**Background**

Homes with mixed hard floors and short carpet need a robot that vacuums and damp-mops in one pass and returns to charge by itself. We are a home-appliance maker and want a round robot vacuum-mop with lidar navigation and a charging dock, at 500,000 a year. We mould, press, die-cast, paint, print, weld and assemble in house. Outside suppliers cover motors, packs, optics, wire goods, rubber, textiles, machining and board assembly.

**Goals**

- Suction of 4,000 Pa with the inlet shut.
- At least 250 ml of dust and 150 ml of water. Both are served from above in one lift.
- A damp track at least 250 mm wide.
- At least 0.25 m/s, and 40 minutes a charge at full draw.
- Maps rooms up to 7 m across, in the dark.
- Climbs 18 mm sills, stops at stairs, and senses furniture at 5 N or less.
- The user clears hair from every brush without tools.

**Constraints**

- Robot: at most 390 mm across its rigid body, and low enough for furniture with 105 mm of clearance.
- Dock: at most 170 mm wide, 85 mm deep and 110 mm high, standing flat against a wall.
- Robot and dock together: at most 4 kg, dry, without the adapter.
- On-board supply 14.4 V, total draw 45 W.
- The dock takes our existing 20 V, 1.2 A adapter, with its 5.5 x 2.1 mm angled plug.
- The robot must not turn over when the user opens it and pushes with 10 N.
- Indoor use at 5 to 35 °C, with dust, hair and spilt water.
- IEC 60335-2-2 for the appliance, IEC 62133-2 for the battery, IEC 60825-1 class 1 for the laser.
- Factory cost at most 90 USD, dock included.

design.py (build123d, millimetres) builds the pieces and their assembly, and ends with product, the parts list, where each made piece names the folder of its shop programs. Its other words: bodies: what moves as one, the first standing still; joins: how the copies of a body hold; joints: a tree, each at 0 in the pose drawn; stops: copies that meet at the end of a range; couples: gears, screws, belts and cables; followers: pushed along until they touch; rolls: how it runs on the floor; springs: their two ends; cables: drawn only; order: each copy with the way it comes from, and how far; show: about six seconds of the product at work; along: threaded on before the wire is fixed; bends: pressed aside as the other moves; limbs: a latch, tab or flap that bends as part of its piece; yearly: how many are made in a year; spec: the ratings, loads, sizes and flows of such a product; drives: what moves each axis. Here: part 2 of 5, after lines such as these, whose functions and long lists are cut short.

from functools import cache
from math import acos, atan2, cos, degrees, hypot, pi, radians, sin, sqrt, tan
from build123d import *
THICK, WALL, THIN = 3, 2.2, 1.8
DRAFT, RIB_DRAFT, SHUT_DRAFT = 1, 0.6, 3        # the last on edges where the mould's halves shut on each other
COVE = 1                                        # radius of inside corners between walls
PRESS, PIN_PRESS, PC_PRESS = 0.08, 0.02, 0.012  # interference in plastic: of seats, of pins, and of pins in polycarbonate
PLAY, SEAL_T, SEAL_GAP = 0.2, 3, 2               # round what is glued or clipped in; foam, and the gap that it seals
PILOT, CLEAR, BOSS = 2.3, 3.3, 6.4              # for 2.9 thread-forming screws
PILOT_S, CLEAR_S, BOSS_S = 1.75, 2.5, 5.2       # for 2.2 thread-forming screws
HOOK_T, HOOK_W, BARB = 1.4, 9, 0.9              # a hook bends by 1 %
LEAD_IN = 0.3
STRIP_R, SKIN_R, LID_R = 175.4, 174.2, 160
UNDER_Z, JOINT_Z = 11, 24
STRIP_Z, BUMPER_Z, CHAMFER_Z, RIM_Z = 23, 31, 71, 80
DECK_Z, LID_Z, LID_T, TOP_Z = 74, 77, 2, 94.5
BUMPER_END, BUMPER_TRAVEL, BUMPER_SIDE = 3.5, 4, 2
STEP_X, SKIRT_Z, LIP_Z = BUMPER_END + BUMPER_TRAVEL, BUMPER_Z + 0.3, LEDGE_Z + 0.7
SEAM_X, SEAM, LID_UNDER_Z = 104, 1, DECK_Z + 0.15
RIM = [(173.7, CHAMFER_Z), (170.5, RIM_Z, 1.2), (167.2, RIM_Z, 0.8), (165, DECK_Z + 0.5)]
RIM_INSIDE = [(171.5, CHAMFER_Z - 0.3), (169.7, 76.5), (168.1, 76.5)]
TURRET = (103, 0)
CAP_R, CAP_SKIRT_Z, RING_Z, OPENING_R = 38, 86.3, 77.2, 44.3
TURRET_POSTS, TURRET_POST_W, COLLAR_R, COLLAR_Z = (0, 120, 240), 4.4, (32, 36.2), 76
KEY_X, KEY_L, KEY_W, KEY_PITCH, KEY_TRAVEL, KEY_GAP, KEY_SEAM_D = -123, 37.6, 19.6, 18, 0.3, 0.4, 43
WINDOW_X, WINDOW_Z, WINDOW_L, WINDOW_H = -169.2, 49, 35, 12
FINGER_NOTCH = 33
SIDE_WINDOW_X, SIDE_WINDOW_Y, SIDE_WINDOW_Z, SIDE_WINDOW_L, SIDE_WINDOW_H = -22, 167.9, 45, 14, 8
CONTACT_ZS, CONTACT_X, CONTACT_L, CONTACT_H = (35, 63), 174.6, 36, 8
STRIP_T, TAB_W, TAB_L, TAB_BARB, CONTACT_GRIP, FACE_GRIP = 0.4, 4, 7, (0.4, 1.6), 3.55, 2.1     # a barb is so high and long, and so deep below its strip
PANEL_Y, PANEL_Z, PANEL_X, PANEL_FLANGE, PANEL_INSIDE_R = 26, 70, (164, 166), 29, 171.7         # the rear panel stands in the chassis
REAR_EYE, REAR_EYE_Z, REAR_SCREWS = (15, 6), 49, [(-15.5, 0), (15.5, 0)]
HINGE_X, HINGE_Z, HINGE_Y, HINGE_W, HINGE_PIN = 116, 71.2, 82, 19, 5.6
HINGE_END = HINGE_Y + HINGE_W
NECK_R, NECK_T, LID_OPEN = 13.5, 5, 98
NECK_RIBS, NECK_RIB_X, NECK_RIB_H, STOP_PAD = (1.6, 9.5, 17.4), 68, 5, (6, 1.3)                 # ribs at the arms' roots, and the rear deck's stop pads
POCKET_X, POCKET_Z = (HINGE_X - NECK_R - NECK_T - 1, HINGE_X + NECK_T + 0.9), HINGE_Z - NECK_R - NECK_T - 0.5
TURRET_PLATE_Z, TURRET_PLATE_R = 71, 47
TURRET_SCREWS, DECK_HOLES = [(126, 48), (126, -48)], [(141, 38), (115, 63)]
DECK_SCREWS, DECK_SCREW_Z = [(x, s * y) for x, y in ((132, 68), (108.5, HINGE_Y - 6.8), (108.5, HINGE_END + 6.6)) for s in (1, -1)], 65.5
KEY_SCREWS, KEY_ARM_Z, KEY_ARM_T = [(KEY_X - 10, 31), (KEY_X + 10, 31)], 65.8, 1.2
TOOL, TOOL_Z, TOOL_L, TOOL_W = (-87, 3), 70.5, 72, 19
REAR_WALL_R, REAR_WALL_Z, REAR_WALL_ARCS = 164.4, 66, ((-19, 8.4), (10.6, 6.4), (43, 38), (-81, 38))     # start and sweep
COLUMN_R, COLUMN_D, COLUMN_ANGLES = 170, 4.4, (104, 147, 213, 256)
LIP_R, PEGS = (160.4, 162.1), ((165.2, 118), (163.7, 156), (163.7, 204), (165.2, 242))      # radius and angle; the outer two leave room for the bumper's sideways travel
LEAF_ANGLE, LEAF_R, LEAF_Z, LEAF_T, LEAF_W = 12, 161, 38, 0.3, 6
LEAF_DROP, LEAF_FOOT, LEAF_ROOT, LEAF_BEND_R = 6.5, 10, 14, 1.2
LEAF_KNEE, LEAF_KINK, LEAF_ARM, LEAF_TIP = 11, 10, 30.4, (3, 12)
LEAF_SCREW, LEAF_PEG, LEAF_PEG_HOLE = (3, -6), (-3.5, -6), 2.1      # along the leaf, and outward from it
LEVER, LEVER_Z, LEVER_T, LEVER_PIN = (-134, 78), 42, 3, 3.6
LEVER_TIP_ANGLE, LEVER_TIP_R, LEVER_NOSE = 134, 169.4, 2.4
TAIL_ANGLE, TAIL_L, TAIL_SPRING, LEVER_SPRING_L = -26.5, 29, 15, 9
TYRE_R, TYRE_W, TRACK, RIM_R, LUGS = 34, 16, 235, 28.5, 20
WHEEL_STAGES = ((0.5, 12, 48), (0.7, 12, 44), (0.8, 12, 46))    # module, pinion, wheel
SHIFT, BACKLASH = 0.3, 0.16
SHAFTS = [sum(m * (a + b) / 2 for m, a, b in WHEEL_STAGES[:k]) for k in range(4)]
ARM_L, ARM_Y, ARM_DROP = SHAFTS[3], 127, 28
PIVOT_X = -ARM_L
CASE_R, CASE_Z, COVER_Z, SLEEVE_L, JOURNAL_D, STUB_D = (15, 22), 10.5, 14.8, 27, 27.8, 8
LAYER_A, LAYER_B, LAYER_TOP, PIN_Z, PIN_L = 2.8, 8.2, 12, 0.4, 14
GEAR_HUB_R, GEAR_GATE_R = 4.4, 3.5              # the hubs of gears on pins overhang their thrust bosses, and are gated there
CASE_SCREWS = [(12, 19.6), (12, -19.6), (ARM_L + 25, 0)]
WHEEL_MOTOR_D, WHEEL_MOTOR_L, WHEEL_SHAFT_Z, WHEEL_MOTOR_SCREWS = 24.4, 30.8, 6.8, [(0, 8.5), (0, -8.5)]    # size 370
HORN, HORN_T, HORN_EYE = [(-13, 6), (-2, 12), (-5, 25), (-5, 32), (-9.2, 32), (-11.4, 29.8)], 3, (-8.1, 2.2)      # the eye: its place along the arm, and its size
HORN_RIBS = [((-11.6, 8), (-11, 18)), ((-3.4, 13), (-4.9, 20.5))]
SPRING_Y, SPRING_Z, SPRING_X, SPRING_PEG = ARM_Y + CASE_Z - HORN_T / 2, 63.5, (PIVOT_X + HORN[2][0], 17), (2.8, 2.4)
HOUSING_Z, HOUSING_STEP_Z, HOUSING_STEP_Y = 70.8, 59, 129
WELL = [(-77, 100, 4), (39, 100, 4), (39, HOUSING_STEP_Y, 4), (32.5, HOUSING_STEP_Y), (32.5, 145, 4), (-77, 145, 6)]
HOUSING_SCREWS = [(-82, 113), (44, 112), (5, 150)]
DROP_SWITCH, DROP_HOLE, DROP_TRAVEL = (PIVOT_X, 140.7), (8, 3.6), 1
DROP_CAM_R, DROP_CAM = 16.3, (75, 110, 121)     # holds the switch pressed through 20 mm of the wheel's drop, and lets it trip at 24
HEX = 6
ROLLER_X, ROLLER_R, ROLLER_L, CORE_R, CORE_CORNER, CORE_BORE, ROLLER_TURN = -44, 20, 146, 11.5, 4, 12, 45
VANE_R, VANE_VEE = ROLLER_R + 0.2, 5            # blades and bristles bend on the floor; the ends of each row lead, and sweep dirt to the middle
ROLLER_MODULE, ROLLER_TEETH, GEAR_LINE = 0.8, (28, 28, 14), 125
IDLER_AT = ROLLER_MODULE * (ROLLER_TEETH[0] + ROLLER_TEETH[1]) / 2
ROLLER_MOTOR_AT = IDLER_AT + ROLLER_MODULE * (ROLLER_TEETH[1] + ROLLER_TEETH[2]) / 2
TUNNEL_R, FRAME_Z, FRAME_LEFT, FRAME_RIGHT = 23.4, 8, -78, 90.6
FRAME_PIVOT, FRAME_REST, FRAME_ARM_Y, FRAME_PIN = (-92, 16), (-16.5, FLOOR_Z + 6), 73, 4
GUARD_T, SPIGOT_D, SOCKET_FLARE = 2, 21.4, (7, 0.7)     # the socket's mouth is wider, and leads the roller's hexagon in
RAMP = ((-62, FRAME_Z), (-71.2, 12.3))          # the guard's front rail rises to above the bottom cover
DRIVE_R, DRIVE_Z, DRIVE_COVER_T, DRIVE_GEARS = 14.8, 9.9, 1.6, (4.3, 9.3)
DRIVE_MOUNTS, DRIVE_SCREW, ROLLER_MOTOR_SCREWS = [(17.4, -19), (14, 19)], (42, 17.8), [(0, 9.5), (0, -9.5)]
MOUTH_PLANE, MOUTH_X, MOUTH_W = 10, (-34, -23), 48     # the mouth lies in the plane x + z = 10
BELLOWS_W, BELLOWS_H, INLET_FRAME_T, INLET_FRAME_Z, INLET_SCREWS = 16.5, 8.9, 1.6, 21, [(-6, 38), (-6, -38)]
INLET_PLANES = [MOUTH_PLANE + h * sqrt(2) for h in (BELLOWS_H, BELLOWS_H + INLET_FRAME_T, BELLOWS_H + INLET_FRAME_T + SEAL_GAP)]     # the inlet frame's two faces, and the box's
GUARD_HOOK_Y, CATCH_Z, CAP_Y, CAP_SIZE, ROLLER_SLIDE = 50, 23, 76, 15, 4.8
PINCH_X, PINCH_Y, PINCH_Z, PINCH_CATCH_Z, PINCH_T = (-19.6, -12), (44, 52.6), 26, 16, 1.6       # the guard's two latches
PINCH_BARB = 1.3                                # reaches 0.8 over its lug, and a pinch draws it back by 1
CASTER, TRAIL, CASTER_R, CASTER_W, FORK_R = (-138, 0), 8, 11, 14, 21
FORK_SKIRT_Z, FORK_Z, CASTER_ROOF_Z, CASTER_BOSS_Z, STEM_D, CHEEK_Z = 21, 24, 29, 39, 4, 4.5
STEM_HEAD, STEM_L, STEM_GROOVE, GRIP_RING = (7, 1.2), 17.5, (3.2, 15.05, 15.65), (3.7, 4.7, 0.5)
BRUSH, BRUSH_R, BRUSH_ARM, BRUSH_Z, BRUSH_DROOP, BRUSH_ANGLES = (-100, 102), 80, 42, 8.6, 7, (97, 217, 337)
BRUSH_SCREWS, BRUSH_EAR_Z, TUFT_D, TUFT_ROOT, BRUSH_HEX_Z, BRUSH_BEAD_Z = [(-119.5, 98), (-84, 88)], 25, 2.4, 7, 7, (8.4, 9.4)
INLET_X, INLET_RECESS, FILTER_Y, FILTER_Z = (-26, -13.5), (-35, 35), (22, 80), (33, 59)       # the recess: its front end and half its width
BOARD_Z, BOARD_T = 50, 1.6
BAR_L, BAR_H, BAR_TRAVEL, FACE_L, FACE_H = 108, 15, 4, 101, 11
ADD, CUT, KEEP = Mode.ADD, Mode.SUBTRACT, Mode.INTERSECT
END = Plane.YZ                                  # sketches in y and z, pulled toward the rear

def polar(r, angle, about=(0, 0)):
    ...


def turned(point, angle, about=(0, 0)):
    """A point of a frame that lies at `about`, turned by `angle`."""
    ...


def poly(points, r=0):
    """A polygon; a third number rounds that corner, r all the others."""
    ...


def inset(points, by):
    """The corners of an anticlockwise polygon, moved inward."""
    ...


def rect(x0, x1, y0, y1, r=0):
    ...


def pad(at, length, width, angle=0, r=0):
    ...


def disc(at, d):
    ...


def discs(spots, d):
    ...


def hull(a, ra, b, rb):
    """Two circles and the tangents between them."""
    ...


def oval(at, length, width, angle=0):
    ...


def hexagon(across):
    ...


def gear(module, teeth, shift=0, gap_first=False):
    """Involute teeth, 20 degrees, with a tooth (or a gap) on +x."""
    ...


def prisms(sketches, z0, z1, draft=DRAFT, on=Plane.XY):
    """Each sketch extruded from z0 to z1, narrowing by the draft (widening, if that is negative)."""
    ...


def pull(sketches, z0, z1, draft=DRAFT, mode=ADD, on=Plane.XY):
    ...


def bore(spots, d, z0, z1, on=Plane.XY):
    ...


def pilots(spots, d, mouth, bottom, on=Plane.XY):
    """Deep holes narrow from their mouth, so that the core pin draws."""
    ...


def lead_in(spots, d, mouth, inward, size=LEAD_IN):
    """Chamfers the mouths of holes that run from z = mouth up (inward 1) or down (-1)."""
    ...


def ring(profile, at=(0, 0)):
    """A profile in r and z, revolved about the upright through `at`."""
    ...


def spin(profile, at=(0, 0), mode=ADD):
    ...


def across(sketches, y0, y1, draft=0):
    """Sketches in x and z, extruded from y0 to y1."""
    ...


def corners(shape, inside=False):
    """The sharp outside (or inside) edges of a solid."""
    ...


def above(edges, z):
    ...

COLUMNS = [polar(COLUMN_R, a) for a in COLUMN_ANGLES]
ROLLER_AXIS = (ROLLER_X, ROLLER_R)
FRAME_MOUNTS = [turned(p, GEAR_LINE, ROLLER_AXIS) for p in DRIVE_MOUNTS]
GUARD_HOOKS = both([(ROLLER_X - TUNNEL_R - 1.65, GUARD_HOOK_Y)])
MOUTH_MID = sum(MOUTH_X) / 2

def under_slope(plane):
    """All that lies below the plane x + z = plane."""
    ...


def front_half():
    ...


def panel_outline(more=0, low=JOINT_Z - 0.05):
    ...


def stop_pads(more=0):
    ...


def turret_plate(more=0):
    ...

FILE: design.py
def make_contact_panel():
    """Carries the charge contacts and the rear sensor. Its flanges slide down the chassis's slots, and the upper shell shuts it in"""
    front, back = PANEL_X
    with BuildPart() as room:
        pull(panel_outline(-WALL, JOINT_Z + WALL), front, SKIN_R, RIB_DRAFT, on=END)
        pull(disc((0, 0), 2 * PANEL_INSIDE_R), 0, 90, 0, KEEP)
        fillet(corners(room.part).filter_by(lambda edge: edge.center().X > back), 0.7 * COVE)
    with BuildPart() as part:
        pull(panel_outline(), back, SKIN_R + 2, RIB_DRAFT, on=END)
        spin([(0, JOINT_Z - 1), (SKIN_R + 0.1, JOINT_Z - 1), RIM[0], (0, CHAMFER_Z)], mode=KEEP)
        pull([panel_outline(), rect(-PANEL_FLANGE, PANEL_FLANGE, JOINT_Z + 1, REAR_WALL_Z, 1)], front, back, 0, on=END)
        fillet(corners(part.part, inside=True).sort_by(SortBy.LENGTH)[-2:], 0.5 * COVE)      # the flanges' roots, clear of the chassis's claws
        pull([oval((0, z), CONTACT_L + 7, CONTACT_H + 3) for z in CONTACT_ZS], 171.6, CONTACT_X - STRIP_T, 0, on=END)
        add(room.part, mode=CUT)
        bosses = [(y, REAR_EYE_Z) for y, _ in REAR_SCREWS]
        pull(discs(bosses, BOSS_S - 0.4), front, PANEL_INSIDE_R, -RIB_DRAFT, on=END)
        pilots(bosses, PILOT_S, front, front + 6.5, END)
        pull([oval((0, REAR_EYE_Z), *REAR_EYE), *(slot for z in CONTACT_ZS for slot in tab_slots((0, z), CONTACT_L))], 168, 180, 0, CUT, END)
    return part.part


LID_EDGE = [(LID_R, LID_Z - LID_T), (LID_R, LID_Z - 0.4, 0.5), (LID_R - 6, LID_Z, 40), (0, LID_Z)]


def neck_room(side):
    return prisms(rect(POCKET_X[0] - 2, POCKET_X[1] + 2, side * HINGE_Y, side * 220), LID_Z - LID_T, POCKET_Z - 1)


def lid_neck(side):
    """The hook-shaped arm that carries the lid clear of the rear deck, with its pin, and the ribs that spread its load into the lid."""
    axis, outer = (HINGE_X, HINGE_Z), NECK_R + NECK_T
    root = HINGE_X - outer
    with BuildPart() as ribs:
        pull([rect(NECK_RIB_X, root + 1.5, side * (HINGE_Y + y - 0.8), side * (HINGE_Y + y + 0.8)) for y in NECK_RIBS], LID_UNDER_Z + 0.5, LID_UNDER_Z - NECK_RIB_H, RIB_DRAFT)
        add(across(poly([(NECK_RIB_X, LID_UNDER_Z), (root, LID_UNDER_Z - NECK_RIB_H), (root, 60), (NECK_RIB_X, 60)]), -120, 120), mode=CUT)
    with BuildPart() as part:
        arc = (disc(axis, 2 * outer) + rect(root, HINGE_X, HINGE_Z, LID_Z) - disc(axis, 2 * NECK_R)) & rect(HINGE_X - 20, HINGE_X + NECK_T, 50, LID_Z - 1)
        add(across([arc.faces()[0], rect(HINGE_X, HINGE_X + NECK_T, HINGE_Z - NECK_R - 1, HINGE_Z)], side * HINGE_Y, side * HINGE_END, RIB_DRAFT))
        add(across(disc(axis, HINGE_PIN), side * HINGE_Y, side * (HINGE_END + 5)))
        add(neck_room(side), mode=KEEP)
        add(ribs.part)
    return part.part


def make_lid():
    """Rests on a ring near its edge, which is thinned to let the bumper slide under it."""
    with BuildPart() as part:
        spin([(0, LID_UNDER_Z), (147, LID_UNDER_Z), (148, DECK_Z), (150, DECK_Z), (152.5, LID_Z - LID_T), *LID_EDGE])
        pull([rect(SEAM_X - SEAM / 2, 200, -200, 200), disc(TURRET, 2 * OPENING_R), oval((KEY_X, 0), KEY_L + 1.2, KEY_W + 1.2)], 70, 80, 0, CUT)
        pull(rect(POCKET_X[0] - 4, 200, -200, 200), 70, LID_UNDER_Z, 0, CUT)
        pull(rect(SEAM_X - 2, 200, -200, 200), 70, LID_Z - LID_T, 0, CUT)        # swings over the rear deck's edge
        add([lid_neck(1), lid_neck(-1)])
    return part.part


def make_rear_deck():
    """Shuts the lid's pins in; its front edge, screwed down on both sides of each arm, stops the open lid."""
    under, edge = LID_UNDER_Z, SEAM_X + SEAM / 2
    with BuildPart() as part:
        spin([(0, under), (LID_R, under), *LID_EDGE[1:]])
        pull([rect(-200, edge, -200, 200), disc(TURRET, 2 * OPENING_R)], 70, 80, 0, CUT)
        add(across(poly([(edge, LID_Z - 0.5), (edge + 1, LID_Z + 0.5), (edge, LID_Z + 0.5)]), -130, 130), mode=CUT)
        pull(stop_pads(), under, under - STOP_PAD[1], 0)
        pull(discs(DECK_SCREWS, BOSS_S), under, DECK_SCREW_Z + THIN)
        pilots(DECK_SCREWS, PILOT_S, DECK_SCREW_Z + THIN, under - 0.4)
        bore(TURRET_SCREWS, BOSS_S, under, under + 1)
        pull([pad(polar(156, a), 1.4, 20, a) for a in (-14, 14)], under, DECK_Z, 0)
    return part.part


def cap_outside(z):
    """Radius of the turret's drafted outside."""
    return CAP_R + (CAP_SKIRT_Z - z) * tan(radians(SHUT_DRAFT if z < CAP_SKIRT_Z else 2))


def make_turret_cover():
    z, roof, half = TURRET_PLATE_Z, TOP_Z - 2, TURRET_POST_W / 2 - 0.1
    blend = poly([(-half - 2, CAP_SKIRT_Z + 1), (-half - 2, CAP_SKIRT_Z), (-half, CAP_SKIRT_Z, 1.2), (-half + 0.1, CAP_SKIRT_Z - 3), (half - 0.1, CAP_SKIRT_Z - 3), (half, CAP_SKIRT_Z, 1.2),
                  (half + 2, CAP_SKIRT_Z), (half + 2, CAP_SKIRT_Z + 1)])
    with BuildPart() as posts:
        add([p.moved(Location(TURRET, a)) for a in TURRET_POSTS for p in prisms(blend, CAP_R - 1.9, CAP_R + 1, 0, END)])
        pull([pad((TURRET[0] + 37, 0), 7, TURRET_POST_W).rotate(Axis((*TURRET, 0), (0, 0, 1)), a) for a in TURRET_POSTS], roof + 1, RING_Z - 1, RIB_DRAFT)
        spin([(0, z), (cap_outside(z), z), (CAP_R, CAP_SKIRT_Z), (CAP_R - 1, TOP_Z), (0, TOP_Z)], TURRET, KEEP)
    with BuildPart() as part:
        pull(turret_plate(), z, z + 2, 0)
        pull(rect(TURRET[0] + TURRET_PLATE_R - 0.6, 200, -20, 20), z, z + 2, 0, CUT)        # a flat for the gate
        spin([(0, z), (OPENING_R - 0.6, z), (OPENING_R - 0.7, 75.4), (39.6, RING_Z), (0, RING_Z)], TURRET)
        spin([(0, z), (cap_outside(z), z), (cap_outside(RING_Z), RING_Z), (0, RING_Z)], TURRET, CUT)
        spin([(40.3, z), (42.1, z), (42, 74, 0.7), (40.4, 74.6, 0.7)], TURRET, CUT)
        pull([pad(polar(38.2, a, TURRET), 2.8, TURRET_POST_W - 0.5, a) for a in TURRET_POSTS], RING_Z - 2.4, RING_Z, 0)
        add(posts.part)
        spin([(0, roof), (CAP_R - 2.2, roof, COVE), (CAP_R - 2, CAP_SKIRT_Z), (CAP_R, CAP_SKIRT_Z), (cap_outside(TOP_Z), TOP_Z, 1.2), (0, TOP_Z)], TURRET)
        bore(TURRET_SCREWS, CLEAR_S, z, z + 2)
    return part.part


def make_key():
    z, (a, b) = KEY_ARM_Z, KEY_SCREWS
    with BuildPart() as part:
        pull(oval((KEY_X, 0), KEY_L + 0.3, KEY_W + 0.3), z, LID_Z + 0.2)
        fillet(part.edges().group_by(Axis.Z)[-1], 0.6)
        pull([rect(x - 1.5, x + 1.5, 8, a[1]) for x in (KEY_X - 7, KEY_X + 7)] + [rect(a[0] - 4, b[0] + 4, a[1] - 4, a[1] + 4, 2)], z, z + KEY_ARM_T, 0)
        pull(oval((KEY_X, 0), KEY_L - 2.7, KEY_W - 2.7), z, LID_Z - 1.4, mode=CUT)
        fillet(part.edges(Select.LAST).group_by(Axis.Z)[-1], 0.8 * COVE)
        pull(discs([(KEY_X + s * KEY_PITCH / 2, 0) for s in (1, -1)], 3), LID_Z - 1, BOARD_Z + BOARD_T + 5 + KEY_GAP, RIB_DRAFT)
        bore(KEY_SCREWS, CLEAR_S, z, z + 2)
    return part.part


def make_cleaning_tool():
    half, w = TOOL_L / 2, TOOL_W / 2
    with BuildPart() as part:
        pull(poly([(-w, -half, 9), (w, -half, 9), (w, half), (-w, half)]), 0, 2.6, 0)
        pull([rect(x - 0.7, x + 0.7, half - 7, half) for x in (-7, -4.2, -1.4, 1.4, 4.2, 7)], 0, 3, 0, CUT)
        pull(hull((-1, 9 - half), 2.6, (-12, 20 - half), 2.6), 0, 3, 0, CUT)
        pull(pad((0.5, 7.5 - half), 8, 7, 45), 1.2, 3, 0, CUT)
        bore([(5.5, 15 - half)], 3, 0, 3)
    return part.part


# ================================================================ bumper
def bumper_room():
    """What the bumper's wall encloses."""
    return ring([(0, BUMPER_Z), (SKIN_R - 2.2, BUMPER_Z), RIM_INSIDE[0], (0, RIM_INSIDE[0][1])])


def window_openings():
    """The nose window's flared opening, then the wall sensor's."""
    nose = oval((0, WINDOW_Z), WINDOW_L, WINDOW_H)
    return prisms(nose, -169, -172.2, 0, END) + prisms(nose, -172.2, -176, -40, END), across(oval((SIDE_WINDOW_X, SIDE_WINDOW_Z), SIDE_WINDOW_L, SIDE_WINDOW_H), 166, 178)


def make_bumper():
    flange = DECK_Z + 0.5 - THIN
    with BuildPart() as columns:
        pull(discs(COLUMNS, COLUMN_D), BUMPER_Z, 77, -0.55)
        spin([(162, BUMPER_Z), (173, BUMPER_Z), (172.6, CHAMFER_Z), (170.4, 77), (167.5, 77), (165.5, flange + 0.5), (162, flange + 0.5)], mode=KEEP)
    with BuildPart() as part:
        spin([(SKIN_R, BUMPER_Z), *RIM, (LIP_R[0] + 0.1, DECK_Z + 0.5), (LIP_R[0], LIP_Z), (LIP_R[1], LIP_Z), (LIP_R[1], flange), (166.3, flange), *RIM_INSIDE[::-1], (SKIN_R - 2.2, BUMPER_Z)])
        add(front_half(), mode=KEEP)
        add(columns.part)
        pilots(COLUMNS, PILOT_S, BUMPER_Z, BUMPER_Z + 10)
        pull(rect(-165, -150, -FINGER_NOTCH / 2, FINGER_NOTCH / 2), DECK_Z - 0.2, RIM_Z, -DRAFT, CUT)
        for opening in window_openings():
            add(opening, mode=CUT)
    return part.part


def strip_end():
    """The strip's ends are rounded off below."""
    return poly([(-200, STRIP_Z), (BUMPER_END, STRIP_Z, 5), (BUMPER_END - 0.1, BUMPER_Z + 1), (-200, BUMPER_Z + 1)])


def make_bumper_strip():
    under = BUMPER_Z - 2
    with BuildPart() as part:
        spin([(166.2, under), (STRIP_R - 2.2, under, 0.8 * COVE), (STRIP_R - 2.1, STRIP_Z), (STRIP_R, STRIP_Z), (STRIP_R - 0.15, BUMPER_Z, 1), (166.2, BUMPER_Z)])
        add(across(strip_end(), -200, 200), mode=KEEP)
        bore(COLUMNS, CLEAR_S, under, BUMPER_Z)
    return part.part


def make_nose_window():
    with BuildPart() as part:
        pull(oval((0, WINDOW_Z), WINDOW_L + 6, WINDOW_H + 6), WINDOW_X, -173, 0, on=END)
        add(bumper_room(), mode=KEEP)
        pull(oval((0, WINDOW_Z), WINDOW_L - PLAY, WINDOW_H - PLAY), -170, -172.2, 0, on=END)
    return part.part


def make_side_window():
    at = (SIDE_WINDOW_X, SIDE_WINDOW_Z)
    with BuildPart() as pane:
        add(across(oval(at, SIDE_WINDOW_L - PLAY, SIDE_WINDOW_H - PLAY), 169, 176))
        pull(disc((0, 0), 2 * SKIN_R - 2.8), 30, 60, 0, KEEP)
    with BuildPart() as part:
        add(across(oval(at, SIDE_WINDOW_L + 3, SIDE_WINDOW_H + 4), SIDE_WINDOW_Y, 173))
        add(bumper_room(), mode=KEEP)
        add(pane.part)
    return part.part


def bend_sketch(centre, r, t, start, sweep):
    """The section of a bend in sheet of thickness t."""
    inner, outer = ([polar(radius, start + sweep * k / 2, centre) for k in range(3)] for radius in (r, r + t))
    return Face(Wire([Edge.make_three_point_arc(*inner), Edge.make_line(inner[2], outer[2]), Edge.make_three_point_arc(*outer[::-1]), Edge.make_line(outer[0], inner[0])]))


def make_bumper_leaf():
    """x runs along the blade, +y toward the bumper; the foot is folded inward below it."""
    t, r, half, knee = LEAF_T, LEAF_BEND_R, LEAF_ROOT / 2, (LEAF_KNEE, LEAF_BEND_R)
    arm = Plane(origin=(*polar(r, LEAF_KINK - 90, knee), 0), x_dir=(*polar(1, LEAF_KINK), 0), z_dir=(*polar(1, LEAF_KINK - 90), 0))
    with BuildPart() as part:
        add(across([rect(-half, LEAF_KNEE, -LEAF_W / 2, LEAF_W / 2), rect(-half, half, r + t - LEAF_DROP, 0)], -t, 0))
        pull(bend_sketch((-r - t, r + t - LEAF_DROP), r, t, -90, 90), -half, half, 0, on=END)
        pull(rect(-half, half, -LEAF_FOOT, -r - t), -LEAF_DROP, t - LEAF_DROP, 0)
        pull(bend_sketch(knee, r, t, -90, LEAF_KINK), -LEAF_W / 2, LEAF_W / 2, 0)
        pull([rect(0, LEAF_ARM, -LEAF_W / 2, LEAF_W / 2), rect(LEAF_ARM - LEAF_TIP[0], LEAF_ARM, -LEAF_TIP[1] / 2, LEAF_TIP[1] / 2, 1)], 0, t, 0, on=arm)
        bore([LEAF_SCREW], CLEAR_S, -LEAF_DROP, 0)
        bore([LEAF_PEG], LEAF_PEG_HOLE, -LEAF_DROP, 0)
    return part.part


def make_right_lever():
    """Stands on its pivot. The nose feels the bumper, and the flag on the tail breaks a light gate."""
    tip = polar(LEVER_TIP_R, LEVER_TIP_ANGLE, (-LEVER[0], -LEVER[1]))
    peg = Plane(origin=(*polar(TAIL_SPRING, TAIL_ANGLE), LEVER_T / 2), z_dir=(*polar(1, TAIL_ANGLE - 90), 0))
    with BuildPart() as part:
        pull([disc((0, 0), 8), hull((0, 0), 2.8, tip, LEVER_NOSE), hull((0, 0), 2, polar(TAIL_L, TAIL_ANGLE), 2)], 0, LEVER_T, 0)
        pull(disc((0, 0), LEVER_PIN), 0, -8, 0)
        pull(rect(TAIL_L - 0.7, TAIL_L + 0.7, -1.5, 0.8).rotate(Axis.Z, TAIL_ANGLE), 0, -5)      # clears the beam at half of the swing
        pull(disc((0, 0), 2.6), 0, 5.5, 0, on=peg)
    return part.part


def mirrored(shape):
    with BuildPart() as part:
        add(shape)
        mirror(about=Plane.XZ, mode=Mode.REPLACE)
    return part.part


def make_left_lever():
    return mirrored(make_right_lever())


# ================================================================ contact strips
def tab_slots(at, length):
    """The slots through which a contact strip's two tabs are pushed."""
    return [rect(at[0] + s * (length / 2 + STRIP_T + 0.03), at[0] + s * (length / 2 + STRIP_T + 1.1), at[1] - (TAB_W - PRESS) / 2, at[1] + (TAB_W - PRESS) / 2) for s in (1, -1)]


def contact_strip(length, width, grip):
    """Lies on z = 0, with a tab folded down at each end; the barbs on the tabs' edges catch behind the wall."""
    t, half, (high, long) = STRIP_T, length / 2, TAB_BARB
    barbs = [poly([(s * TAB_W / 2, -grip), (s * (TAB_W / 2 + high), -grip), (s * TAB_W / 2, -grip - long)]) for s in (1, -1)]
    with BuildPart() as part:
        pull([pad((0, 0), length - 1, width, r=width / 2 - TAB_W / 2 - 0.2), pad((0, 0), length, TAB_W)], 0, t, 0)
        for s in (1, -1):
            add(across([bend_sketch((s * half, -t), t, t, 90, -90 * s), rect(s * (half + t), s * (half + 2 * t), -TAB_L, -t)], -TAB_W / 2, TAB_W / 2))
            pull(barbs, s * (half + t), s * (half + 2 * t), 0, on=END)
    return part.part


def make_charge_contact():
    return contact_strip(CONTACT_L, CONTACT_H, CONTACT_GRIP)


def make_bar_face():
    return contact_strip(FACE_L, FACE_H, FACE_GRIP)


# ================================================================ wheel modules
# The arm's pieces are drawn for the left side: origin on the pivot, x toward the axle, y up, z outward.
AXLE = (ARM_L, 0)
WHEEL_Z = TRACK / 2 - ARM_Y
HEX_END_Z = WHEEL_Z - 0.4                       # leaves room for the gate's vestige in the hub's socket


def arm_outline(less=0):
    return hull((0, 0), CASE_R[0] - less, AXLE, CASE_R[1] - less)


def arm_ears():
    return [hull(at, BOSS_S / 2, (min(at[0], ARM_L + 15), at[1] / 2), BOSS_S / 2) for at in CASE_SCREWS]


def wheel_saddles(side):
    """The two seats in which the arm swings, half in the chassis and half in the housing."""
    at = (PIVOT_X, TYRE_R)
    return across(disc(at, JOURNAL_D + 0.3), side * 96, side * 106) + across(disc(at, STUB_D + 0.3), side * 140, side * 146)


@cache
def make_left_gearcase():
    pins = [(x, 0) for x in SHAFTS[1:3]]
    with BuildPart() as part:
        pull(arm_outline(), CASE_Z, 0)
        pull(arm_ears(), CASE_Z, 4.5)
        pull(poly(HORN), CASE_Z, CASE_Z - HORN_T)
        pull([hull(a, 0.9, b, 0.9) for a, b in HORN_RIBS], CASE_Z - HORN_T, 1)
        pull(arm_outline(1.1), CASE_Z, CASE_Z + 1, 15)
        pull(disc((0, 0), 29.6), 0, 2.4 - SLEEVE_L)
        pull(disc((0, 0), JOURNAL_D), 2.4 - SLEEVE_L, -SLEEVE_L)
        pull(disc(AXLE, 20), 0, -4.5)
        pull(arm_outline(2.1), CASE_Z + 1, 2, mode=CUT)
        fillet(part.edges(Select.LAST).group_by(Axis.Z)[0], 0.8 * COVE)
        pull(discs(pins, 5), -0.6, LAYER_A - 0.15, 0)
        pull(disc((0, 0), WHEEL_MOTOR_D + 0.3), 0, -SLEEVE_L, -RIB_DRAFT, CUT)
        bore([(0, 0)], 6.5, 0, 2)
        bore(WHEEL_MOTOR_SCREWS, 3.3, 0, 2)
        bore(pins, 2 - PIN_PRESS, PIN_Z, LAYER_A)
        lead_in(pins, 2, LAYER_A - 0.15, -1)
        lead_in([(0, 0)], WHEEL_MOTOR_D + 0.8, -SLEEVE_L, 1)
        spin([(0, -5), (6.75, -5), (6.75, -3), (8 - PRESS / 2, -3), (8 - PRESS / 2, -0.1), (8.15, 2), (0, 2)], AXLE, CUT)    # 688 bearing
        pilots(CASE_SCREWS, PILOT_S, CASE_Z, 4)
        pull(disc((HORN_EYE[0], SPRING_Z - TYRE_R), HORN_EYE[1]), CASE_Z, 5, -1.5, CUT)      # the spring's hook, 4.7 inside, goes round the 3 x 2 behind this eye
    return part.part


@cache
def make_left_gear_cover():
    pins, inside, (start, end, foot) = [(x, 0) for x in SHAFTS[1:3]], COVER_Z - THIN, DROP_CAM
    dwell = [polar(DROP_CAM_R, a) for a in (start, (start + end) / 2, end)]
    cam = Face(Wire([Edge.make_three_point_arc(*dwell), *Wire.make_polygon([dwell[2], polar(CASE_R[0] - 0.3, foot), (0, 0), dwell[0]], False).edges()]))
    with BuildPart() as part:
        pull([arm_outline(), cam], CASE_Z, COVER_Z)
        pull(arm_ears(), CASE_Z, CASE_Z + THIN, 0)
        pull(arm_outline(1), CASE_Z, CASE_Z + 1.1, 0, CUT)
        pull(arm_outline(2.1), CASE_Z, inside, 0, CUT)
        pull(discs(pins, 5) + [disc(AXLE, 9.5)], inside, LAYER_TOP + 0.15, 0)
        pull([disc((0, 0), 12)] + discs(pins, 5), COVER_Z, COVER_Z + 0.8, 0)
        pull(disc((0, 0), STUB_D), COVER_Z, COVER_Z + 3.2, 0)
        bore([(0, 0)], 4.4, inside, COVER_Z + 1.6)
        bore(pins, 2.1, CASE_Z, PIN_Z + PIN_L + 0.1)
        bore([AXLE], 6.2, CASE_Z, COVER_Z)
        lead_in(pins, 2.1, LAYER_TOP + 0.15, 1, 0.4)
        lead_in([AXLE], 6.2, LAYER_TOP + 0.15, 1, 0.4)
        bore(CASE_SCREWS, CLEAR_S, CASE_Z, COVER_Z)
    return part.part


def make_right_gearcase():
    return mirrored(make_left_gearcase())


def make_right_gear_cover():
    return mirrored(make_left_gear_cover())


def stage_pinion(k):
    return gear(WHEEL_STAGES[k][0], WHEEL_STAGES[k][1], SHIFT)


def stage_wheel(k):
    return gear(WHEEL_STAGES[k][0], WHEEL_STAGES[k][2], -SHIFT, gap_first=True)


def web_recess(inner, outer, z0, z1):
    """Thins a gear between its hub and its rim."""
    spin([(inner, z0), (outer, z0), (outer - 0.1, z1), (inner + 0.1, z1)], mode=CUT)


def make_wheel_pinion():
    """Pressed on until the shaft's end meets the floor of its bore."""
    with BuildPart() as part:
        pull(stage_pinion(0), LAYER_A - 0.3, WHEEL_SHAFT_Z + 1, 0)
        bore([(0, 0)], 2 - PIN_PRESS, 0, WHEEL_SHAFT_Z)                         # the shaft's knurl cuts into this bore; it is drawn plain
        lead_in([(0, 0)], 2, LAYER_A - 0.3, 1)
    return part.part


def make_first_gear():
    with BuildPart() as part:
        pull(stage_wheel(0), LAYER_A, LAYER_A + 3, 0)
        pull(stage_pinion(1), LAYER_A + 3, LAYER_TOP, 0)
        web_recess(GEAR_HUB_R, 9.4, LAYER_A, LAYER_A + 1.2)
        bore([(0, 0)], 2.15, 0, LAYER_TOP)
        lead_in([(0, 0)], 2.15, LAYER_A, 1)
    return part.part


def make_second_gear():
    with BuildPart() as part:
        pull(stage_pinion(2), LAYER_A, LAYER_B, 0)
        pull(stage_wheel(1), LAYER_B, LAYER_TOP, 0)
        web_recess(GEAR_HUB_R, 12.2, LAYER_TOP, LAYER_B + 2)
        bore([(0, 0)], 2.15, 0, LAYER_TOP)
        lead_in([(0, 0)], 2.15, LAYER_A, 1)
    return part.part


def make_output_gear():
    with BuildPart() as part:
        pull(stage_wheel(2), LAYER_A, LAYER_B - 0.4, 0)
        web_recess(4.5, 15, LAYER_B - 0.4, LAYER_A + 2.2)
        spin([(0, -3), (3.7, -3), (4 + PRESS / 2, -2.6), (4 + PRESS / 2, 2), (5.2, 2), (5.2, LAYER_A), (4, LAYER_A), (4, LAYER_B), (3.9, LAYER_TOP - 0.1), (3, LAYER_TOP - 0.1), (3, COVER_Z - 0.6), (2.7, COVER_Z - 0.3), (0, COVER_Z - 0.3)])
        pull(hexagon(HEX), -3, HEX_END_Z, RIB_DRAFT)
        pull(disc((0, 0), 3.8), COVER_Z, -1, RIB_DRAFT, CUT)
        pilots([(0, 0)], PILOT_S, HEX_END_Z, 0)
    return part.part


def rim_outline():
    half = TYRE_W / 2
    return [(RIM_R - 0.15, -half), (RIM_R, 0), (RIM_R - 0.15, half)]


def make_wheel_hub():
    """Origin in the middle of the wheel."""
    half, shoulder = TYRE_W / 2, -3 - WHEEL_Z
    with BuildPart() as part:
        spin([(0, -3), (5.2, -3), (5.3, -1, COVE), (RIM_R - 2, -1, COVE), (RIM_R - 1.85, -half), *rim_outline(), (RIM_R - 1.85, half), (RIM_R - 2, 1, COVE), (5.3, 1, COVE), (5.15, shoulder), (0, shoulder)])
        pull([pad(polar(16, a), 22, 1.4, a) for a in range(0, 360, 60)], 0, 4.5)
        pull(hexagon(HEX + 0.1), shoulder, -1, RIB_DRAFT, CUT)
        bore([(0, 0)], CLEAR_S, -3, 0)
    return part.part


def make_tyre():
    half, step = TYRE_W / 2, 360 / LUGS
    with BuildPart() as part:
        spin([(TYRE_R - 0.3, -half, 1), (TYRE_R, 0), (TYRE_R - 0.3, half, 1), *rim_outline()[::-1]])
        for s in (1, -1):
            pull([pad(polar(TYRE_R, a), 3.6, 3.8, a) for a in (step * (k + s / 4) for k in range(LUGS))], s * 0.8, s * (half + 1), -DRAFT, CUT)
    return part.part


def horn_stop():
    """x at which the horn's rear edge passes the housing's roof, with the wheel fully dropped."""
    (x0, y0), (x1, y1) = (turned(p, -ARM_DROP) for p in HORN[2:4])
    return PIVOT_X + x0 + (x1 - x0) * (HOUSING_STEP_Z - TYRE_R - y0) / (y1 - y0)


def peg_window(side):
    """Under the tab that keeps the spring's hook on its peg."""
    x, half = SPRING_X[1] + SPRING_PEG[0], SPRING_PEG[1] / 2
    return prisms(rect(x, x + 1.3, side * (SPRING_Y - half), side * (SPRING_Y + half)), SPRING_Z + 1.2, HOUSING_STEP_Z - 3, -RIB_DRAFT)

def housing_body(wall=0, roof=0, slant=0):
    """High over the wheel, and low over its gearcase."""
    with BuildPart() as body:
        pull(poly(inset(WELL[:3] + [(WELL[0][0], HOUSING_STEP_Y)], wall)), TYRE_R, HOUSING_Z - roof)
        pull(poly(inset(WELL, wall)), TYRE_R, HOUSING_STEP_Z - wall)
        add(across(poly([(40 - slant, 54 - slant), (60, 54 - slant), (60, 80), (14 - slant, 80 - slant)]), 90, 150), mode=CUT)
        fillet(above(corners(body.part), TYRE_R), COVE if wall else 2 * COVE)
        fillet(corners(body.part, inside=True), COVE)
    return body.part


@cache
def make_right_housing():
    peg_x, (peg_l, peg_w) = SPRING_X[1], SPRING_PEG
    with BuildPart() as part:
        add(housing_body())
        pull([hull(at, 3.6, (at[0] * 0.9, 112 + (at[1] - 112) * 0.8), 3.6) for at in HOUSING_SCREWS], TYRE_R, TYRE_R + 2, 0)
        add(housing_body(2, THIN, 1.3), mode=CUT)
        pull(pad((0, ARM_Y + CASE_Z - 0.5), 6, 5), HOUSING_STEP_Z - 1, TYRE_R + CASE_R[1], 0)             # the arm folds up against this
        pull(rect(peg_x, peg_x + 5.6, SPRING_Y - 2.6, SPRING_Y + 2.6), SPRING_Z - 1, HOUSING_STEP_Z - 1, -DRAFT)
        pull(rect(peg_x, peg_x + peg_l + 1.2, SPRING_Y - peg_w / 2, SPRING_Y + peg_w / 2), SPRING_Z - 1, SPRING_Z + 3.3)      # takes the spring's hook
        add(peg_window(1), mode=CUT)
        pull(rect(PIVOT_X - 13, horn_stop(), SPRING_Y - 2.1, SPRING_Y + 1.9), HOUSING_STEP_Z - 2, HOUSING_STEP_Z, 0, CUT)
        pull(pad(DROP_SWITCH, *DROP_HOLE), HOUSING_STEP_Z - 2, HOUSING_STEP_Z, 0, CUT)
        pull(pad(DROP_SWITCH, DROP_HOLE[0] + 3, DROP_HOLE[1]), HOUSING_STEP_Z - 2, HOUSING_STEP_Z - 4, -DRAFT, CUT)      # a flat for the switch's wings
        add(wheel_saddles(1), mode=CUT)
        bore(HOUSING_SCREWS, CLEAR, TYRE_R, TYRE_R + 2)
    return part.part


def make_left_housing():
    return mirrored(make_right_housing())


# ================================================================ roller module
def tunnel(r):
    """A round roof over drafted walls."""
    return hull(ROLLER_AXIS, r, (ROLLER_X, ROLLER_R - 40), r + 0.7)


def frame_pins():
    return [(at, s) for at in (FRAME_PIVOT, FRAME_REST) for s in (1, -1)]


def under_frame(less=0):
    """All that lies below the roller frame, whose front rises."""
    (x0, z0), (x1, z1) = RAMP
    return across(poly([(-120, 0), (20, 0), (20, z0 - less), (x0, z0 - less), (x1, z1 - less), (-120, z1 - less)]), -120, 120)


def pinch_lugs():
    """The guard's two latches catch over these."""
    return [rect(PINCH_X[0] - 2.4, PINCH_X[1] - 0.5, s * (PINCH_Y[1] + 0.5), s * (PINCH_Y[1] + 4.4)) for s in (1, -1)]


def frame_end_holes():
    """Pilots for the gearcase's screws, and the hole for its spigot."""
    holes = [(FRAME_MOUNTS, PILOT_S, 5.2), ([ROLLER_AXIS], SPIGOT_D + PLAY, 3)]
    return [hole for spots, d, depth in holes for hole in across(discs(spots, d), FRAME_LEFT - 1, FRAME_LEFT + depth)]


def frame_mouth():
    return prisms(rect(*MOUTH_X, -MOUTH_W / 2, MOUTH_W / 2, 2), 22, 50, RIB_DRAFT)


def make_roller_frame():
    (top_x, top_z), (low_x, low_z) = FRAME_MOUNTS
    with BuildPart() as room:
        add(across(tunnel(TUNNEL_R - WALL), -100, 100))
        pull(rect(-90, 0, FRAME_LEFT + THIN, FRAME_RIGHT - 2), FRAME_Z, 50, RIB_DRAFT, KEEP)
        pull(rect(-90, 0, CAP_Y + 4.4, CAP_Y + 6.4), 13, 50, -RIB_DRAFT, CUT)
        fillet(above(corners(room.part), 13), COVE)
        pull(pad((ROLLER_X, CAP_Y + 5.4), CAP_SIZE + 0.5, 8), 12, ROLLER_R + CAP_SIZE / 2 + 0.1, RIB_DRAFT)
    with BuildPart() as spout:
        pull(rect(MOUTH_X[0] - 3.2, MOUTH_X[1] + 3.2, -MOUTH_W / 2 - 4, MOUTH_W / 2 + 4, 3), FRAME_Z, 50)
        add(under_slope(MOUTH_PLANE), mode=KEEP)
    with BuildPart() as part:
        add(across(tunnel(TUNNEL_R), FRAME_LEFT, 100))
        pull(rect(-90, 0, -100, FRAME_RIGHT), FRAME_Z, 50, RIB_DRAFT, KEEP)
        add(spout.part)
        for s in (1, -1):
            y0, y1 = s * FRAME_ARM_Y, s * (FRAME_ARM_Y + 3.2)
            pull(rect(FRAME_PIVOT[0] - 3.5, ROLLER_X, y0, y1), FRAME_Z, FRAME_PIVOT[1] + 3.5)
            pull(rect(ROLLER_X, FRAME_REST[0] + 3, y0, y1), FRAME_Z, FRAME_REST[1] + 3.5)
        pull([rect(x + 0.1, ROLLER_X, y - HOOK_W / 2 - 0.5, y + HOOK_W / 2 + 0.5) for x, y in GUARD_HOOKS], FRAME_Z, CATCH_Z - 0.05)
        pull(pinch_lugs(), PINCH_CATCH_Z - 3, PINCH_CATCH_Z)
        add([p for at, s in frame_pins() for p in across(disc(at, FRAME_PIN), s * (FRAME_ARM_Y + 1), s * (FRAME_ARM_Y + 7.8))])
        # bosses for the gearcase
        pull(rect(top_x - 2.3, top_x + 2.3, FRAME_LEFT - 2, FRAME_LEFT + 6.4), top_z + 2.3, 36, -DRAFT)
        pull(rect(low_x - 2.3, low_x + 2.3, FRAME_LEFT - 2, FRAME_LEFT + 6.4), low_z + 2.3, FRAME_Z, -DRAFT)
        pull(rect(-72, -25, -100, FRAME_LEFT), 0, 60, 0, CUT)
        add(room.part, mode=CUT)
        add(frame_mouth() + frame_end_holes() + under_frame(), mode=CUT)
    return part.part


def make_pivot_cap():
    with BuildPart() as part:
        pull(poly([(-3, -2.2, 1.5), (13.8, -2.2), (13.8, 2.2), (-3, 2.2, 1.5)]), 0, 2, 0)
        pull(rect(12.2, 13.8, -2.2, 2.2), 0, -2, 0)                             # hangs over the saddle's end, against turning
        bore([(0, 0)], CLEAR_S, 0, 2)
    return part.part


# The drive's pieces: origin on the roller's axis, x toward the motor, z outward to the left.
DRIVE_MOTOR = (ROLLER_MOTOR_AT, 0)


def drive_outline(less=0):
    return hull((0, 0), DRIVE_R - less, DRIVE_MOTOR, DRIVE_R - less)


def drive_ears():
    return [hull(at, BOSS_S / 2, (at[0], at[1] / 2), BOSS_S / 2 - 1) for at in DRIVE_MOUNTS + [DRIVE_SCREW]]


def make_roller_gearcase():
    idler, top = [(IDLER_AT, 0)], DRIVE_GEARS[0] - 0.2
    with BuildPart() as part:
        pull([drive_outline(), *drive_ears()], DRIVE_Z, 0)
        spin([(0, 0), (SPIGOT_D / 2, 0), (SPIGOT_D / 2, LEAD_IN - 2), (SPIGOT_D / 2 - LEAD_IN, -2), (0, -2)])
        pull(drive_outline(THIN), DRIVE_Z, 2, mode=CUT)
        pull([disc((0, 0), 22.6), *discs(idler, 5)], 2, top)
        spin([(0, -2), (8.45, -2), (8.5, -1), (9.5 - PRESS / 2, -1), (9.5 - PRESS / 2, 1.9), (9.7, top - 0.4), (10, top), (0, top)], mode=CUT)    # 6800 bearing, pressed to its shoulder
        bore(idler, 2 - PIN_PRESS, 1, DRIVE_Z)
        lead_in(idler, 2, top, -1)
        bore([DRIVE_MOTOR], 10.2, 0, 2)
        lead_in([DRIVE_MOTOR], 10.2, 0, 1)
        bore([(ROLLER_MOTOR_AT + x, y) for x, y in ROLLER_MOTOR_SCREWS], 3.3, 0, 2)
        pilots(DRIVE_MOUNTS, CLEAR_S + 0.1, DRIVE_Z, 0)
        pilots([DRIVE_SCREW], PILOT_S, DRIVE_Z, 0)
    return part.part


def make_roller_gear_cover():
    with BuildPart() as part:
        pull([drive_outline(), *drive_ears()], DRIVE_Z, DRIVE_Z + DRIVE_COVER_T, 0)
        pull([disc((0, 0), 8), disc((IDLER_AT, 0), 5)], DRIVE_Z, DRIVE_GEARS[1] + 0.15, 0)
        bore([(0, 0)], 5.2, 9, 12)
        bore([(IDLER_AT, 0)], 2.1, 9, 11.1)
        lead_in([(0, 0)], 5.2, DRIVE_GEARS[1] + 0.15, 1)
        lead_in([(IDLER_AT, 0)], 2.1, DRIVE_GEARS[1] + 0.15, 1)
        bore(DRIVE_MOUNTS + [DRIVE_SCREW], CLEAR_S, 9, 12)
    return part.part


def make_roller_pinion():
    """Pressed on to the end of the shaft's flat."""
    low = DRIVE_GEARS[0] - 0.3
    with BuildPart() as part:
        pull(gear(ROLLER_MODULE, ROLLER_TEETH[2]), low, DRIVE_GEARS[1], 0)
        pull(d_shaft(4 - PRESS), 0, 12, 0, CUT)
        pull(d_shaft(4.5), low, low + 0.4, 45, CUT)
    return part.part


def d_shaft(d):
    return (disc((0, 0), d) - rect(d / 2 - 0.5, d, -d, d)).faces()[0]


def make_idler_gear():
    with BuildPart() as part:
        pull(gear(ROLLER_MODULE, ROLLER_TEETH[1], gap_first=True), *DRIVE_GEARS, 0)
        web_recess(GEAR_HUB_R, 8.2, DRIVE_GEARS[1], DRIVE_GEARS[0] + 2.1)
        bore([(0, 0)], 2.15, 0, 12)
        lead_in([(0, 0)], 2.15, DRIVE_GEARS[0], 1)
    return part.part


def make_roller_gear():
    (low, high), (mouth, flare), seat, end = DRIVE_GEARS, SOCKET_FLARE, 5 + PRESS / 2, DRIVE_Z + 1.4
    with BuildPart() as part:
        pull(gear(ROLLER_MODULE, ROLLER_TEETH[0]), low, high, 0)
        web_recess(3.6, 8.2, high, low + 2.1)
        spin([(0, -2), (seat - 0.15, -2), (seat, -1.2), (seat, 4), (6.3, 4), (6.3, low), (2.5, low), (2.5, end - LEAD_IN), (2.5 - LEAD_IN, end), (0, end)])    # 6800 bearing
        pull(hexagon(HEX + 0.3), -2, 3.2, RIB_DRAFT, CUT)
        pull(hexagon(mouth), -2, flare - 1.5, degrees(atan2((mouth - HEX - 0.25) / 2, flare)), CUT)
        bore([(0, 0)], 2, low + 1, 12)
    return part.part


# The roller's pieces: z along its axis, toward the drive, but outward in the idle end's plug and cap.
def strip_foot(more=0):
    """The T by which a blade or a bristle strip lies in the core."""
    neck, wide, low, top = VANE_VEE + 1.1 + more, VANE_VEE + 2.1 + more, CORE_R - 2.5 - more, CORE_R - 1.3 + more
    return [(CORE_R, -neck), (top, -neck), (top, -wide), (low, -wide), (low, wide), (top, wide), (top, neck), (CORE_R, neck)]


def vee(z):
    """How far a row's place at z leads its strip's middle line."""
    return VANE_VEE * (4 * abs(z) / ROLLER_L - 1)


def make_roller_core():
    with BuildPart() as part:
        pull(pad((0, 0), 2 * CORE_R, 2 * CORE_R, r=CORE_CORNER), -ROLLER_L / 2, ROLLER_L / 2, 0)
        pull([poly(strip_foot(0.1)).rotate(Axis.Z, a) for a in range(0, 360, 90)] + [pad((0, 0), CORE_BORE, CORE_BORE)], -ROLLER_L, ROLLER_L, 0, CUT)
    return part.part


def make_roller_blade():
    half = ROLLER_L / 2
    with BuildPart() as vane:
        pull(poly([(vee(z) + s * 0.9, s * z) for s in (1, -1) for z in (-half, 0, half)]), CORE_R, VANE_R, 2.5, on=END)
        pull(disc((0, 0), 2 * VANE_R), -half, half, 0, KEEP)
    with BuildPart() as part:
        pull(poly(strip_foot()), -half, half, 0)
        add(vane.part)
    return part.part


def roller_plug():
    """A flange that shuts the core's slots, on a square spigot that is cemented in."""
    pull(disc((0, 0), 2 * CORE_R), 0, 2, 0)
    pull(pad((0, 0), CORE_BORE - PLAY / 2, CORE_BORE - PLAY / 2), 0, -3, 0)
    pull(pad((0, 0), CORE_BORE - PLAY / 2, CORE_BORE - PLAY / 2), -3, -9, RIB_DRAFT)


def make_drive_plug():
    with BuildPart() as part:
        roller_plug()
        pull(hexagon(HEX + 0.1).rotate(Axis.Z, GEAR_LINE - ROLLER_TURN), 2, 7.5, RIB_DRAFT)
        chamfer(part.edges().group_by(Axis.Z)[-1], 0.4)
        pull(pad((0, 0), 6.4, 6.4), -9, 0, mode=CUT)
        bore([(0, 0)], 2.4, 0, 6)
    return part.part


def make_idle_plug():
    with BuildPart() as part:
        roller_plug()
        spin([(0, 2), (3.3, 2), (3.3, 3), (2.5 + PRESS / 2, 3), (2.5 + PRESS / 2, 5.9), (2.35, 8), (0, 8)])    # 685 bearing
        pull(pad((0, 0), 6.4, 6.4), -9, 0, mode=CUT)
        pilots([(0, 0)], 1.8, 0, 6.5)
    return part.part


def make_end_cap():
    with BuildPart() as part:
        pull(pad((0, 0), CAP_SIZE, CAP_SIZE, r=2), 0, 6.6, RIB_DRAFT)
        spin([(0, 0), (5.65, 0), (5.5 - PRESS / 2, 2.1), (5.5 - PRESS / 2, 5), (4.3, 5), (4.3, 5.5), (0, 5.5)], mode=CUT)    # 685 bearing
    return part.part


def hook_sides():
    """The guard's hooks taper toward their barbs."""
    return prisms([pad(at, 10, HOOK_W + 1.4) for at in GUARD_HOOKS], 5, CATCH_Z + 4, SHUT_DRAFT)


def hook_windows():
    """Under the barbs of the guard's hooks; the mould forms the barbs through them."""
    x, top = GUARD_HOOKS[0][0], CATCH_Z + BARB - 0.1
    section = across(poly([(x, 5), (x + 2.5, 5), (x + 1.4, top), (x, top)]), -60, 60)[0]
    return [section & sides for sides in hook_sides()]


def pinch_sides():
    """The guard's latches taper toward their bends."""
    widest = rect(PINCH_X[0] - 0.1, PINCH_X[1] + 0.7, -60, 60)
    return prisms(widest, FRAME_Z, PINCH_Z, SHUT_DRAFT)[0] + prisms(widest, FRAME_Z, FRAME_Z - GUARD_T)


def pinch_latch(side):
    """A hairpin whose free leg hangs down as a finger tab."""
    (inner, outer), top, catch, t, low = PINCH_Y, PINCH_Z, PINCH_CATCH_Z + 0.05, PINCH_T, FRAME_Z - GUARD_T
    section = [(inner - 0.1, low + 1), (inner + 0.1, top, 4), (outer - 0.1, top, 4), (outer, catch + 3.5), (outer + PINCH_BARB, catch + 0.8), (outer + PINCH_BARB, catch + 0.3), (outer + 0.05, catch), (outer - 0.1, low),
               (outer - t + 0.2, low), (outer - t - 0.1, top - t, 4 - t), (inner + t + 0.1, top - t, 4 - t), (inner + t - 0.1, low + 1)]
    with BuildPart() as part:
        pull(poly([(side * y, *rest) for y, *rest in section]), ROLLER_X, 0, 0, on=END)
        add(pinch_sides(), mode=KEEP)
    return part.part


def make_guard():
    """Pinching the two latches frees its rear; it then swings down and rolls off its two front hooks."""
    front, flush, rear, left, wide = RAMP[1][0], ROLLER_X + TUNNEL_R + 0.3, PINCH_X[1] + 1, FRAME_LEFT + 0.5, PINCH_Y[0] + PINCH_T - 0.1
    x, root, top, tip = GUARD_HOOKS[0][0], RAMP[1][1] - GUARD_T + 0.2, CATCH_Z + 4, BARB + 0.15
    hook = poly([(x, root), (x - HOOK_T - 0.2, root), (x - HOOK_T + 0.1, top), (x - 0.3, top), (x + tip, CATCH_Z + BARB + 0.3), (x + tip, CATCH_Z + BARB - 0.1), (x + 0.15, CATCH_Z - 0.1)])
    with BuildPart() as hooks:
        add(across(hook, -60, 60))
        add(hook_sides(), mode=KEEP)
    with BuildPart() as part:
        pull(poly([(front, left, 3), (flush, left, 1), (flush, -wide), (rear, -wide), (rear, wide), (flush, wide), (flush, FRAME_RIGHT, 1), (front, FRAME_RIGHT, 3)]), RAMP[1][1], FRAME_Z - GUARD_T)
        add(under_frame(), mode=KEEP)
        add(under_frame(GUARD_T), mode=CUT)
        pull(rect(ROLLER_X - 17.3, ROLLER_X + 17.3, -ROLLER_L / 2 - 1, ROLLER_L / 2 + 1, 2), 5, FRAME_Z, 0, CUT)
        add(hook_windows(), mode=CUT)
        pull(pad((ROLLER_X, CAP_Y + 3), 14, 2), FRAME_Z, ROLLER_R - CAP_SIZE / 2 - 0.1)
        pull(pad((ROLLER_X, CAP_Y + 7.7), 12, 1.8), FRAME_Z, 18)
        pull([pad((ROLLER_X + s * 20.5, y), 1.4, 12) for s in (1, -1) for y in (-66, 66)], FRAME_Z, FRAME_Z + 3.5, RIB_DRAFT)
        pull(pad((ROLLER_X, FRAME_RIGHT - 2.9), 24, 1.4), FRAME_Z, FRAME_Z + 2, 0)
        add([hooks.part, pinch_latch(1), pinch_latch(-1)])
    return part.part


LIP_SECTION, LIP_L = [(0, 0), (0, -1), (-1.5, -5.5), (-0.5, -5.5), (1.5, -1), (6, -1), (6, 0)], 132


def make_guard_lip():
    with BuildPart() as part:
        pull(poly(LIP_SECTION), -LIP_L / 2, LIP_L / 2, 0)
    return part.part


BELLOWS_FOLDS = [(0, 0), (0.9, 0), (2.7, 2.6), (BELLOWS_H / 2, 0), (BELLOWS_H - 2.7, 2.6), (BELLOWS_H - 0.9, 0), (BELLOWS_H, 0)]     # height, and how far it stands out


def bellows_body(more):
    for (z0, a), (z1, b) in zip(BELLOWS_FOLDS, BELLOWS_FOLDS[1:]):
        yield from prisms(pad((0, 0), BELLOWS_W + 2 * (a + more), MOUTH_W + 1 + 2 * (a + more), r=2 + a + more), z0, z1, degrees(atan2(a - b, z1 - z0)))


def make_bellows():
    """Its collars are glued to the roller frame and to the inlet frame; the two folds between them are 0.6 thick, in Shore A 40, and give about 1 N/mm."""
    with BuildPart() as part:
        add(list(bellows_body(1.1)))
        add(list(bellows_body(2.2))[::len(BELLOWS_FOLDS) - 2])
        add(list(bellows_body(0)), mode=CUT)
    return part.part


def inlet_frame_outline():
    return prisms(rect(INLET_RECESS[0] + 2, INLET_SCREWS[0][0] + 3, 2 - INLET_RECESS[1], INLET_RECESS[1] - 2), INLET_FRAME_Z, 62, RIB_DRAFT)


def under_cheeks(heel=0):
    """The inlet frame's cheeks are cut away in front, over the roller frame."""
    front = INLET_RECESS[0] + 2
    return across(poly([(front, INLET_PLANES[0] - front - 2.5), (front - heel, INLET_FRAME_Z), (INLET_SCREWS[0][0] - 6, INLET_FRAME_Z)]), -60, 60)


def make_inlet_frame():
    """Stands on the chassis and holds the bellows' upper end, so that the seal under the box lies still while the roller floats"""
    (x, y), half, z = INLET_SCREWS[0], INLET_RECESS[1] - 4, INLET_FRAME_Z
    middle = MOUTH_MID + BELLOWS_H / sqrt(2)
    with BuildPart() as room:
        pull(rect(-60, 20, -half, half), z, 62, RIB_DRAFT)
        add(under_slope(INLET_PLANES[0]), mode=KEEP)
    with BuildPart() as part:
        add(inlet_frame_outline())
        add(under_slope(INLET_PLANES[1]), mode=KEEP)
        add([room.part, *under_cheeks()], mode=CUT)
        pull([rect(x - 6, x + 3, s * (half + 0.5), s * (y + 3.5)) for s in (1, -1)], z, z + INLET_FRAME_T, 0)
        pull(pad((middle, 0), 11.6, MOUTH_W + 1, r=2), z, 62, 0, CUT)
        bore(INLET_SCREWS, CLEAR_S, z, z + INLET_FRAME_T)
    return part.part


def make_inlet_seal():
    with BuildPart() as part:
        pull(pad((0, 0), 28.6, MOUTH_W + 13, r=4), 0, SEAL_T, 0)
        pull(pad((0, 0), 19.6, MOUTH_W + 4, r=2), 0, SEAL_T, 0, CUT)
    return part.part


# ================================================================ caster and side brush
def make_caster_fork():
    """The cheeks slope up ahead of the wheel, and ride up a sill. The axle snaps into their slots from below."""
    axle, inner, nose = (TRAIL, CASTER_R), CASTER_W / 2 + 0.4, 4 - FORK_R
    throat = poly([(TRAIL + s * x, z) for s in (1, -1) for x, z in ((2.2, CHEEK_Z), (1.35, CASTER_R - 2), (1.3, CASTER_R))[::s]])
    with BuildPart() as cheeks:
        pull([rect(nose, TRAIL + 4.5, s * inner, s * (inner + 4)) for s in (1, -1)], FORK_Z + 1, CHEEK_Z, RIB_DRAFT)
        add(across(poly([(nose, FORK_SKIRT_Z), (nose, CHEEK_Z), (nose + FORK_SKIRT_Z - CHEEK_Z, CHEEK_Z)]), -20, 20), mode=CUT)
        add(across([disc(axle, 3 - PRESS / 2), throat], -10.1, 10.1), mode=CUT)
    with BuildPart() as part:
        spin([(0, FORK_Z), (FORK_R - THIN, FORK_Z), (FORK_R - 1.6, FORK_SKIRT_Z), (FORK_R, FORK_SKIRT_Z), (FORK_R - 0.2, FORK_Z + 2, 1.5), (4.2, FORK_Z + 2), (4.2, CASTER_ROOF_Z), (0, CASTER_ROOF_Z)])
        add(cheeks.part)
        bore([(0, 0)], STEM_D - PRESS, FORK_Z, CASTER_ROOF_Z)
        lead_in([(0, 0)], STEM_D, FORK_Z, 1)
    return part.part


def make_caster_wheel():
    half, r = CASTER_W / 2, CASTER_R
    with BuildPart() as part:
        upper = [(r - 1.2, half, 1), (r - 3, half), (r - 3.2, 1), (3.6, 1), (3.5, half), (1.6, half)]
        spin([(r, 0, 12), *upper, *[(x, -z, *round) for x, z, *round in reversed(upper)]])
    return part.part


def make_caster_stem():
    (head, high), (groove, low, top), r = STEM_HEAD, STEM_GROOVE, STEM_D / 2
    with BuildPart() as part:
        spin([(0, -high), (head / 2, -high, 0.3), (head / 2, 0), (r, 0), (r, low), (groove / 2, low), (groove / 2, top), (r, top), (r, STEM_L - 0.5), (r - 0.5, STEM_L), (0, STEM_L)])
    return part.part


def brush_arm(angle):
    return Plane(origin=(0, 0, BRUSH_Z), x_dir=(*polar(1, angle + 90), 0), z_dir=(*polar(1, angle), -tan(radians(BRUSH_DROOP))))


def tuft_roots():
    """The three bundles of bristles, as they lie while the hub is moulded over them."""
    return [prisms(disc((0, 0), TUFT_D), BRUSH_ARM - TUFT_ROOT, BRUSH_R, 0, brush_arm(a))[0] for a in (0, 120, 240)]


def make_brush_hub():
    """Rounded off below, so that it slides over an edge; its bead snaps into the shaft's groove."""
    low, high = BRUSH_BEAD_Z
    with BuildPart() as part:
        spin([(0, BRUSH_HEX_Z - 1.7), (5.5, BRUSH_HEX_Z - 1.7), (9, BRUSH_Z - 9 * tan(radians(BRUSH_DROOP))), (8, 9.6), (5.4, 10.4), (5.2, 13), (0, 13)])
        for a in (0, 120, 240):
            pull(disc((0, 0), 3.8), 5, BRUSH_ARM, 0, on=brush_arm(a))
        pull(hexagon(HEX - 0.1), 13, high, 0, CUT)
        pull(hexagon(HEX - 0.1), low, BRUSH_HEX_Z, 0, CUT)
        pull(hexagon(HEX - 0.55), high, low, 0, CUT)
        pull(hexagon(HEX + 0.9), 13, 12.4, 45, CUT)
        add(tuft_roots(), mode=CUT)
    return part.part
